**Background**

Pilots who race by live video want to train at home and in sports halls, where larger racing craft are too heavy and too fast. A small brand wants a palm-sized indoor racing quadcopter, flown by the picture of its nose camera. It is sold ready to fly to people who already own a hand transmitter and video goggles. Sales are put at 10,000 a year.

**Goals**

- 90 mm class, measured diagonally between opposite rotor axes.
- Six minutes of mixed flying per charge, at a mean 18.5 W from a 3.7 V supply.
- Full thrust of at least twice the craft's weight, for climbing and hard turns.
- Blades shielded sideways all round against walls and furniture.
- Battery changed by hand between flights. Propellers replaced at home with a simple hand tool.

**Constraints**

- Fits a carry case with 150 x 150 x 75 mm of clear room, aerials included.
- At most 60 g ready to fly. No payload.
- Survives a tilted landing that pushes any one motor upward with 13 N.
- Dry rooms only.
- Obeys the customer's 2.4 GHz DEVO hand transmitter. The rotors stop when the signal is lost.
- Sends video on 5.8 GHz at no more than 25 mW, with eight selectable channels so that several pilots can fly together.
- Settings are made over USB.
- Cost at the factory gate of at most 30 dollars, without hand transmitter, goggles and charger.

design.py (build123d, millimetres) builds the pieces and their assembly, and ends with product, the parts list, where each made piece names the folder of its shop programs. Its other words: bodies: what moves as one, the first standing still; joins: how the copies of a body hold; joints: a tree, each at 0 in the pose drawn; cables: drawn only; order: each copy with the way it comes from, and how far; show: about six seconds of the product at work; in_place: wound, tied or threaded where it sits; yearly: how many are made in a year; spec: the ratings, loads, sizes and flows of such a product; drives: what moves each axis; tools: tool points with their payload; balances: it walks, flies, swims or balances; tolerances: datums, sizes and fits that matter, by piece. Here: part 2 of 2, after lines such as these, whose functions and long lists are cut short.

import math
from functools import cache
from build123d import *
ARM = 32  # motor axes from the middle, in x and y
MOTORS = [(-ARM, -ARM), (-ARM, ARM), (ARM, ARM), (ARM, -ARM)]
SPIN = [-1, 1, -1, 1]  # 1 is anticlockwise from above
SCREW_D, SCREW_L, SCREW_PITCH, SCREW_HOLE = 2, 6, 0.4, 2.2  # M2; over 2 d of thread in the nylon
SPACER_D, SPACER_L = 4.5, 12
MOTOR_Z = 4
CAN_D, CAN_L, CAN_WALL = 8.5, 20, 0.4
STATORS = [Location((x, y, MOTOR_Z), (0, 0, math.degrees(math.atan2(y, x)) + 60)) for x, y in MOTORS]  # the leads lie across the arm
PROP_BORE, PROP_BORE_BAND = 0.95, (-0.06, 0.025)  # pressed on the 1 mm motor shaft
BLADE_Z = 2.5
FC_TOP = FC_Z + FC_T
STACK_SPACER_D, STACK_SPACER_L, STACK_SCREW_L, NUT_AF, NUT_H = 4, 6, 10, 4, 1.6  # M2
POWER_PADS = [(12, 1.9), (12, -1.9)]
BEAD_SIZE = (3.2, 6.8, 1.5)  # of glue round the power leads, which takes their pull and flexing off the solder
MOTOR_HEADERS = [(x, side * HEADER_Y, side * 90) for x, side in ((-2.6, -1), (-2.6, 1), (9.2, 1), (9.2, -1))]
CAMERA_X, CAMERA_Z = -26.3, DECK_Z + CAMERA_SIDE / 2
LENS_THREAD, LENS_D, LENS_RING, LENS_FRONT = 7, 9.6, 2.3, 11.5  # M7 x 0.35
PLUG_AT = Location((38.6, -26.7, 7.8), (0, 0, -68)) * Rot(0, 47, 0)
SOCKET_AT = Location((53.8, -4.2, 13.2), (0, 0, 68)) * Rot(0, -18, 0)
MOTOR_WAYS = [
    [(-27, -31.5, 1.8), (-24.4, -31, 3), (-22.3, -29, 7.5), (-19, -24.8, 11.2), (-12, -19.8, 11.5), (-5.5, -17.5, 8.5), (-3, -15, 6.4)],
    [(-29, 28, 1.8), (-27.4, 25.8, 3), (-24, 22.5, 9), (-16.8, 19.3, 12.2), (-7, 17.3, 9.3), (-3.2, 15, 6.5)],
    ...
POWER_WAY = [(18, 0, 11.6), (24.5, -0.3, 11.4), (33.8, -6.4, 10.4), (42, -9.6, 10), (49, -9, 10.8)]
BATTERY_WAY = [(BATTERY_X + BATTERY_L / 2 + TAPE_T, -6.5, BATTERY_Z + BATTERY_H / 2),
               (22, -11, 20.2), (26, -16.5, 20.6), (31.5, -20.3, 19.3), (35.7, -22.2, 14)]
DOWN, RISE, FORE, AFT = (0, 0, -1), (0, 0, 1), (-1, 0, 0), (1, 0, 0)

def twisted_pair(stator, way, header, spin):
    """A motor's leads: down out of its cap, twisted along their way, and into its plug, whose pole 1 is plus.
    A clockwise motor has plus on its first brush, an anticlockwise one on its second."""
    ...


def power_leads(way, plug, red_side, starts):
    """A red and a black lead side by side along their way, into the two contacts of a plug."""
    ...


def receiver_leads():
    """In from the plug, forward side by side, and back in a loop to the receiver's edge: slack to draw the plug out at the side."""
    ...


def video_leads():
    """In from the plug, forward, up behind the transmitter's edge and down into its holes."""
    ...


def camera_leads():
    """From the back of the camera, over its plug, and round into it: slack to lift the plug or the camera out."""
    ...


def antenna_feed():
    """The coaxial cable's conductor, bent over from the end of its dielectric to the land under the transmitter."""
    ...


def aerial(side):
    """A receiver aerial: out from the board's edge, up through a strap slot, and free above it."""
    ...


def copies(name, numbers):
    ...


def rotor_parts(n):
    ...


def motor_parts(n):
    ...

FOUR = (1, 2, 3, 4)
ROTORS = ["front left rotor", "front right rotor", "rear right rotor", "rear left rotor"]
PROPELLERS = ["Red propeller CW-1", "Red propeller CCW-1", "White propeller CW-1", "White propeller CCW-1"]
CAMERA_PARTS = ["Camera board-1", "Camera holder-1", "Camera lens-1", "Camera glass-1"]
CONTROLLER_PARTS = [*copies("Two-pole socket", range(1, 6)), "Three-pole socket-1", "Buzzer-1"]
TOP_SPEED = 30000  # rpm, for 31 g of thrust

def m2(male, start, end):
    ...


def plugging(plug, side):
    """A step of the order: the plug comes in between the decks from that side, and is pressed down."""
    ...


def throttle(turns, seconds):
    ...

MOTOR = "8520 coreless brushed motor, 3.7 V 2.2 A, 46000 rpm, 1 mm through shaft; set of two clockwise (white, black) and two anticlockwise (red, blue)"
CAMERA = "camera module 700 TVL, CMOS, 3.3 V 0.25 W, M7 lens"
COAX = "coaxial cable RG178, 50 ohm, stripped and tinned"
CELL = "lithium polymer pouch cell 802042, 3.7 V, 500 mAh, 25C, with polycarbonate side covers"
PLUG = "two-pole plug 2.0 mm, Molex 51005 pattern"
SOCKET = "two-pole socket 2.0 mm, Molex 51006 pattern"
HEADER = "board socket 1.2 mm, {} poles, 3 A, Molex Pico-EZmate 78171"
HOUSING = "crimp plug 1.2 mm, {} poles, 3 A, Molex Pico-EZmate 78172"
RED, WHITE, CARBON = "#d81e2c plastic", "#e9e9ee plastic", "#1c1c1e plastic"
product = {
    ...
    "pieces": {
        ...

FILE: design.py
        "Battery pad": {"folder": "battery_pad", "material": "foam", "finish": "black foam"},
        "Controller pad": {"folder": "controller_pad", "material": "foam", "finish": "black foam"},
        "Receiver pad": {"folder": "receiver_pad", "material": "foam", "finish": "black foam"},
        "Spacer": {"bought": "round nylon standoff M2 x 12, female-female", "material": "PA6", "finish": "#d9d9d4 plastic", "grams": 0.17,
                   "threads": [m2(False, z, SPACER_L / 2) for z in (0, SPACER_L)]},
        "Screw": {"bought": "wafer head screw M2 x 6, cross recess", "material": "steel", "finish": "zinc steel", "grams": 0.17,
                  "threads": [m2(True, 0, -SCREW_L)]},
        "Stack spacer": {"bought": "round nylon standoff M2 x 6, tapped through", "material": "PA6", "finish": "black plastic", "grams": 0.07,
                         "threads": [m2(False, 0, STACK_SPACER_L)]},
        "Stack screw": {"bought": "wafer head screw M2 x 10, cross recess", "material": "steel", "finish": "zinc steel", "grams": 0.25,
                        "threads": [m2(True, 0, -STACK_SCREW_L)]},
        "Stack nut": {"bought": "nylon hexagon nut M2", "material": "PA6", "finish": "black plastic", "grams": 0.02, "threads": [m2(False, 0, NUT_H)]},
        "Two-pole socket": {"bought": HEADER.format(2), "material": "LCP", "finish": "black plastic", "grams": 0.03},
        "Two-pole plug": {"bought": HOUSING.format(2), "material": "PBT", "finish": "black plastic", "grams": 0.03},
        "Three-pole socket": {"bought": HEADER.format(3), "material": "LCP", "finish": "black plastic", "grams": 0.04},
        "Three-pole plug": {"bought": HOUSING.format(3), "material": "PBT", "finish": "black plastic", "grams": 0.04},
        "Buzzer": {"bought": "magnetic buzzer 5 x 5 x 2.5, surface mount, 5 V 0.25 W, 4 kHz", "material": "LCP", "finish": "black plastic", "grams": 0.1},
        "Motor can": {"bought": MOTOR, "material": "plated steel", "finish": "#a3935c steel", "grams": 1.75},
        "Motor tube": {"bought": MOTOR, "material": "brass", "finish": "brass", "grams": 0.26},
        "Motor magnet": {"bought": MOTOR, "material": "neodymium magnet", "finish": "nickel", "grams": 2.0},
        "Motor bearing": {"bought": MOTOR, "material": "sintered bronze", "finish": "bronze", "grams": 0.025},
        "Motor cap": {"bought": MOTOR, "material": "PA6", "finish": "black plastic", "grams": 0.09},
        "Motor brush": {"bought": MOTOR, "material": "phosphor bronze", "finish": "bronze"},
        "Motor shaft": {"bought": MOTOR, "material": "hardened stainless steel", "finish": "steel", "grams": 0.15},
        "Motor commutator": {"bought": MOTOR, "material": "PBT and silver alloy", "finish": "grey plastic", "grams": 0.07},
        "Motor winding": {"bought": MOTOR, "material": "enamelled copper", "finish": "copper", "grams": 0.6},
        "Receiver": {"bought": "receiver module 2.4 GHz, DEVO, PPM out, 2.7 to 3.6 V, 0.1 W, two aerials", "material": "FR4", "finish": "#1d3b2a plastic", "grams": 0.8},
        "Lead bead": {"bought": "hot-melt adhesive, one bead", "material": "EVA", "finish": "black plastic", "grams": 0.02},
        "Antenna stay": {"bought": "hot-melt adhesive, clear, one bead", "material": "EVA", "finish": "clear", "grams": 0.01},
        "Camera board": {"bought": CAMERA, "material": "FR4", "finish": "#2c5a3a plastic", "grams": 0.4},
        "Camera holder": {"bought": CAMERA, "material": "ABS", "finish": "black plastic", "grams": 0.3},
        "Camera lens": {"bought": CAMERA, "material": "ABS", "finish": "black plastic", "grams": 0.6},
        "Camera glass": {"bought": CAMERA, "material": "glass", "finish": "#18244a plastic", "grams": 0.1},
        "Antenna stem": {"bought": COAX, "material": "copper in FEP", "finish": "#b48c7c plastic", "grams": 0.35},
        "Antenna braid": {"bought": COAX, "material": "tinned copper", "finish": "tin", "grams": 0.15},
        "Antenna core": {"bought": COAX, "material": "copper in PTFE", "finish": "#d5dad2 plastic", "grams": 0.03},
        "Battery": {"bought": CELL, "material": "foil pouch, lithium polymer", "finish": "#1468c8 plastic", "grams": 11.2},
        "Battery tape": {"bought": CELL, "material": "glass-fibre tape over the tabs", "finish": "#77756a plastic", "grams": 0.2},
        "Pouch cover": {"bought": CELL, "material": "PC", "finish": "black plastic", "grams": 0.02},
        "Band": {"bought": "rubber band 38 x 3 x 1", "material": "rubber NR", "finish": "#aaa998 rubber", "grams": 0.2},
        "Battery plug": {"bought": PLUG, "material": "PA6", "finish": WHITE, "grams": 0.14},
        "Plug contact": {"bought": PLUG, "material": "tinned phosphor bronze", "finish": "tin", "grams": 0.04},
        "Power socket": {"bought": SOCKET, "material": "PA6", "finish": WHITE, "grams": 0.14},
        "Socket contact": {"bought": SOCKET, "material": "tinned brass", "finish": "tin", "grams": 0.04},
    },
    "bodies": {"frame": ["Top plate-1"], **{name: rotor_parts(n) + [propeller] for n, name, propeller in zip(FOUR, ROTORS, PROPELLERS)}},
    "joints": [{"name": name, "type": "hinge", "on": "frame", "moves": name, "at": [x, y, MOTOR_Z + CAN_L], "axis": RISE}
               for name, (x, y) in zip(ROTORS, MOTORS)],
    # The peak is for speeding up, at the controller's limit of 3.6 A
    "drives": [{"joint": name, "by": [f"Motor can-{n}", f"Motor shaft-{n}"], "rated": 0.001, "peak": 0.0025, "speed": TOP_SPEED * 6, "brake": False}
               for n, name in zip(FOUR, ROTORS)],
    "tools": [{"on": "Camera lens-1", "at": [CAMERA_X - LENS_FRONT, 0, CAMERA_Z], "payload_kg": 0}],  # no payload is rated
    "balances": True,
    "tolerances": {name.removesuffix("-1"): {"features": [{"at": [0, 0, BLADE_Z], "d": PROP_BORE, "size": PROP_BORE_BAND}]} for name in PROPELLERS},
    "joins": [
        *[[can, "Top plate-1", "glue"] for can in copies("Motor can", FOUR)],
        *[[can, "Guard-1", "press"] for can in copies("Motor can", FOUR)],
        *[[propeller, shaft, "press"] for propeller, shaft in zip(PROPELLERS, copies("Motor shaft", FOUR))],
        ["Lead bead-1", "Flight controller-1", "glue"],
        # The pads are self-adhesive foam tape
        ["Battery pad-1", "Top plate-1", "glue"],
        ["Controller pad-1", "Bottom plate-1", "glue"], ["Flight controller-1", "Controller pad-1", "glue"],
        ["Receiver pad-1", "Top plate-1", "glue"], ["Receiver-1", "Receiver pad-1", "glue"],
        *[[part, "Flight controller-1", "solder"] for part in CONTROLLER_PARTS], ["Three-pole socket-2", "Video transmitter-1", "solder"],
        *[[f"{kind}-pole plug-{n}", f"{kind}-pole socket-{n}", "snap"] for kind, count in (("Two", 5), ("Three", 2)) for n in range(1, count + 1)],
        # The two slots aim the camera and take a knock on the lens; a drop in the lower one keeps it still, and the top plate lifts off it
        ["Camera board-1", "Bottom plate-1", "glue"],
        # The camera and the cell come joined so; the lens is screwed to focus and then locked
        ["Camera board-1", "Camera holder-1", "glue"], ["Camera lens-1", "Camera holder-1", "glue"],
        ["Camera glass-1", "Camera lens-1", "glue"], ["Battery tape-1", "Battery-1", "glue"],
        *[[cover, "Battery-1", "glue"] for cover in copies("Pouch cover", (1, 2))],
        # The video antenna
        ["Antenna sleeve-1", "Antenna braid-1", "solder"], ["Antenna stem-1", "Video transmitter-1", "solder"],
        ["Antenna stay-1", "Top plate-1", "glue"], ["Antenna stay-1", "Antenna stem-1", "glue"],
        # The band is not knotted: put round twice it is 2.2 times its free length, and pulls the battery on its pad with 5 N a side
        ["Band-1", "Battery-1", "tie"], ["Band-1", "Bottom plate-1", "tie"],
    ],
    # Rails
    #   VBAT, 3.7 V from the cell (12.5 A at most) by 22 AWG leads to J1 and through the fuse F1 (12 A): 4 A hovering, 9 A at full throttle.
    #   Cell, plug and leads have about 0.1 ohm, so a half-full cell gives 3.3 V hovering and 2.8 V in a climb.
    #   The plug pair is the isolator. It runs above its catalogue's 2 A, for minutes at a time, and must give way to a pair rated for 12 A.
    #   +5V, from J1 through the fuse F2 (1.5 A) and the step-up converter U3, which gives 5.1 V and 0.5 A from 2.6 V up: 0.28 A, 0.33 with the buzzer.
    #   +3V0 on the controller, 0.5 A at most, from +5V by the regulator U4: processor and gyroscope 50 mA, receiver 30 mA.
    #   +3V3 on the transmitter, 0.5 A at most, from +5V by its regulator U2: transmitter 120 mA, camera 75 mA.
    #   The cell has no protection board, and is charged off the craft. USB is for settings and feeds only +5V; D5 bars its way to the cell.
    #   The TVS array U5 clamps the USB data pair beside the socket J8.
    #   Low cell: at 3.3 V, averaged and corrected for the current, the buzzer and the lamps warn; at 3.0 V the throttle is eased off.
    #   Nothing cuts the supply in flight. Disarmed and under 3.0 V, the processor turns U4 off, and with it U3 and the video, until the next plugging in.
    # Loads
    #   Motors 1 to 4, 2.2 A each at full throttle: a twisted pair and a plug to J2..J5, between VBAT and the MOSFETs Q1..Q4 (5 A),
    #   each with a flyback diode and a shunt. By these the processor holds a motor to 3.6 A and all four to 12 A,
    #   and disarms when a blocked rotor has drawn over 3 A for 0.3 s.
    #   Receiver: +3V0, ground and PPM on three wires and a plug to J6; its arming channel, or loss of signal, turns all four gates off.
    #   Video transmitter: +5V and switched ground on two wires and a plug to J7. Camera: +3V3, ground and video on three wires and a plug to the transmitter's J2.
    #   Gyroscope and accelerometer: U2 on the controller, by I2C. There are no brakes, encoders or fans.
    "cables": [
        *[wire for motor in zip(STATORS, MOTOR_WAYS, MOTOR_HEADERS, SPIN) for wire in twisted_pair(*motor)],
        *power_leads(POWER_WAY, SOCKET_AT, 1, [[((x, y, FC_TOP + up), RISE) for up in (0, BEAD_SIZE[2])] for x, y in POWER_PADS]),
        *power_leads(BATTERY_WAY, PLUG_AT, -1, [[], []]),
        *receiver_leads(), *video_leads(), *camera_leads(), antenna_feed(), aerial(-1), aerial(1),
    ],
    # The only joints made by hand are those of the power leads, the video leads and the antenna, each on its loose board. All else is plugged
    "order": [
        {"put": ["Top plate-1"]},
        # The cans stand on the floor of a fixture, and the plate on its four pads, which sets their height and squares them while the glue sets
        *[{"put": motor_parts(n), "from": DOWN, "travel": 20} for n in FOUR],
        {"put": copies("Spacer", FOUR), "from": DOWN, "travel": 15},
        {"put": copies("Screw", FOUR), "from": RISE, "travel": 10},
        {"put": ["Receiver pad-1"], "from": DOWN, "travel": 15},
        {"put": ["Receiver-1"], "from": DOWN, "travel": 15},
        # The loose controller gets its boot loader through the pads on its underside, which the foam frame shuts in; from then on USB serves
        {"group": "controller", "steps": [
            {"put": ["Flight controller-1"]},
            {"put": CONTROLLER_PARTS, "from": RISE, "travel": 5},
            {"put": ["Lead bead-1"], "from": RISE, "travel": 10},
        ]},
        {"group": "antenna", "steps": [
            {"put": ["Antenna stem-1", "Antenna braid-1", "Antenna core-1"]},
            {"put": ["Antenna sleeve-1"], "from": DOWN, "travel": 50},
        ]},
        {"group": "transmitter", "steps": [
            {"put": ["Video transmitter-1"]},
            {"put": ["Three-pole socket-2"], "from": RISE, "travel": 5},
            {"put": ["@antenna"], "from": RISE, "travel": 10},
        ]},
        {"group": "lower deck", "steps": [
            {"put": ["Bottom plate-1"]},
            {"put": copies("Stack spacer", (1, 2)), "from": RISE, "travel": 10},
            {"put": copies("Stack screw", (1, 2)), "from": DOWN, "travel": 12},
            {"put": ["Controller pad-1"], "from": RISE, "travel": 10},
            {"put": ["@controller"], "from": RISE, "travel": 10},
            {"put": ["@transmitter"], "from": RISE, "travel": 10},
            {"put": copies("Stack nut", (1, 2)), "from": RISE, "travel": 5},
            {"put": CAMERA_PARTS, "from": RISE, "travel": 15},
            {"put": ["Two-pole plug-5", "Three-pole plug-2"], "from": RISE, "travel": 3},
        ]},
        # The antenna's sleeve passes through the wide part of the arm slot
        {"put": ["@lower deck"], "path": [[0, 0, -14], [0, -2, 0], [0, 0, -45]]},
        {"put": copies("Screw", (5, 6, 7, 8)), "from": DOWN, "travel": 10},
        *[plugging(f"Two-pole plug-{n}", y / ARM) for n, (x, y) in zip(FOUR, MOTORS)],
        plugging("Three-pole plug-1", -1),
        {"put": ["Antenna stay-1"], "in_place": "poured"},
        {"put": ["Battery pad-1"], "from": RISE, "travel": 20},
        # The band is a closed loop, stretched twice over the tail and the rear arms before the guard bars its way
        {"put": ["Band-1"], "in_place": "opened"},
        # The socket comes crimped on its leads, which are soldered before the bead goes on
        {"put": ["Power socket-1", *copies("Socket contact", (1, 2))], "from": AFT, "travel": 20},
        # Guard and propellers are pressed on in the same fixture, whose floor backs each can and, by a pin between the leads, its rear cap
        {"put": ["Guard-1"], "from": RISE, "travel": 15},
        {"put": PROPELLERS, "from": RISE, "travel": 12},
        {"put": ["Battery-1", "Battery tape-1", *copies("Pouch cover", (1, 2))], "from": FORE, "travel": 90},  # slid under the band, as at every change
        {"put": ["Battery plug-1", *copies("Plug contact", (1, 2))], "from": AFT, "travel": 30},
    ],
    "show": [throttle((1, 1, 1, 1), 1), throttle((5, 5, 5, 5), 1.5), throttle((7, 7, 9, 9), 1.2),
             throttle((11, 9, 11, 13), 1.2), throttle((15, 11, 15, 15), 1.2)],
    "spec": {"size": [130, 130, None], "grams": 52, "volts": 3.7, "watts": 18.5, "run_hours": 0.1,
             "loads": [{"on": "Motor can-1", "newtons": 13, "way": RISE, "at": [*MOTORS[0], MOTOR_Z]}]},  # a tilted landing on one motor
}
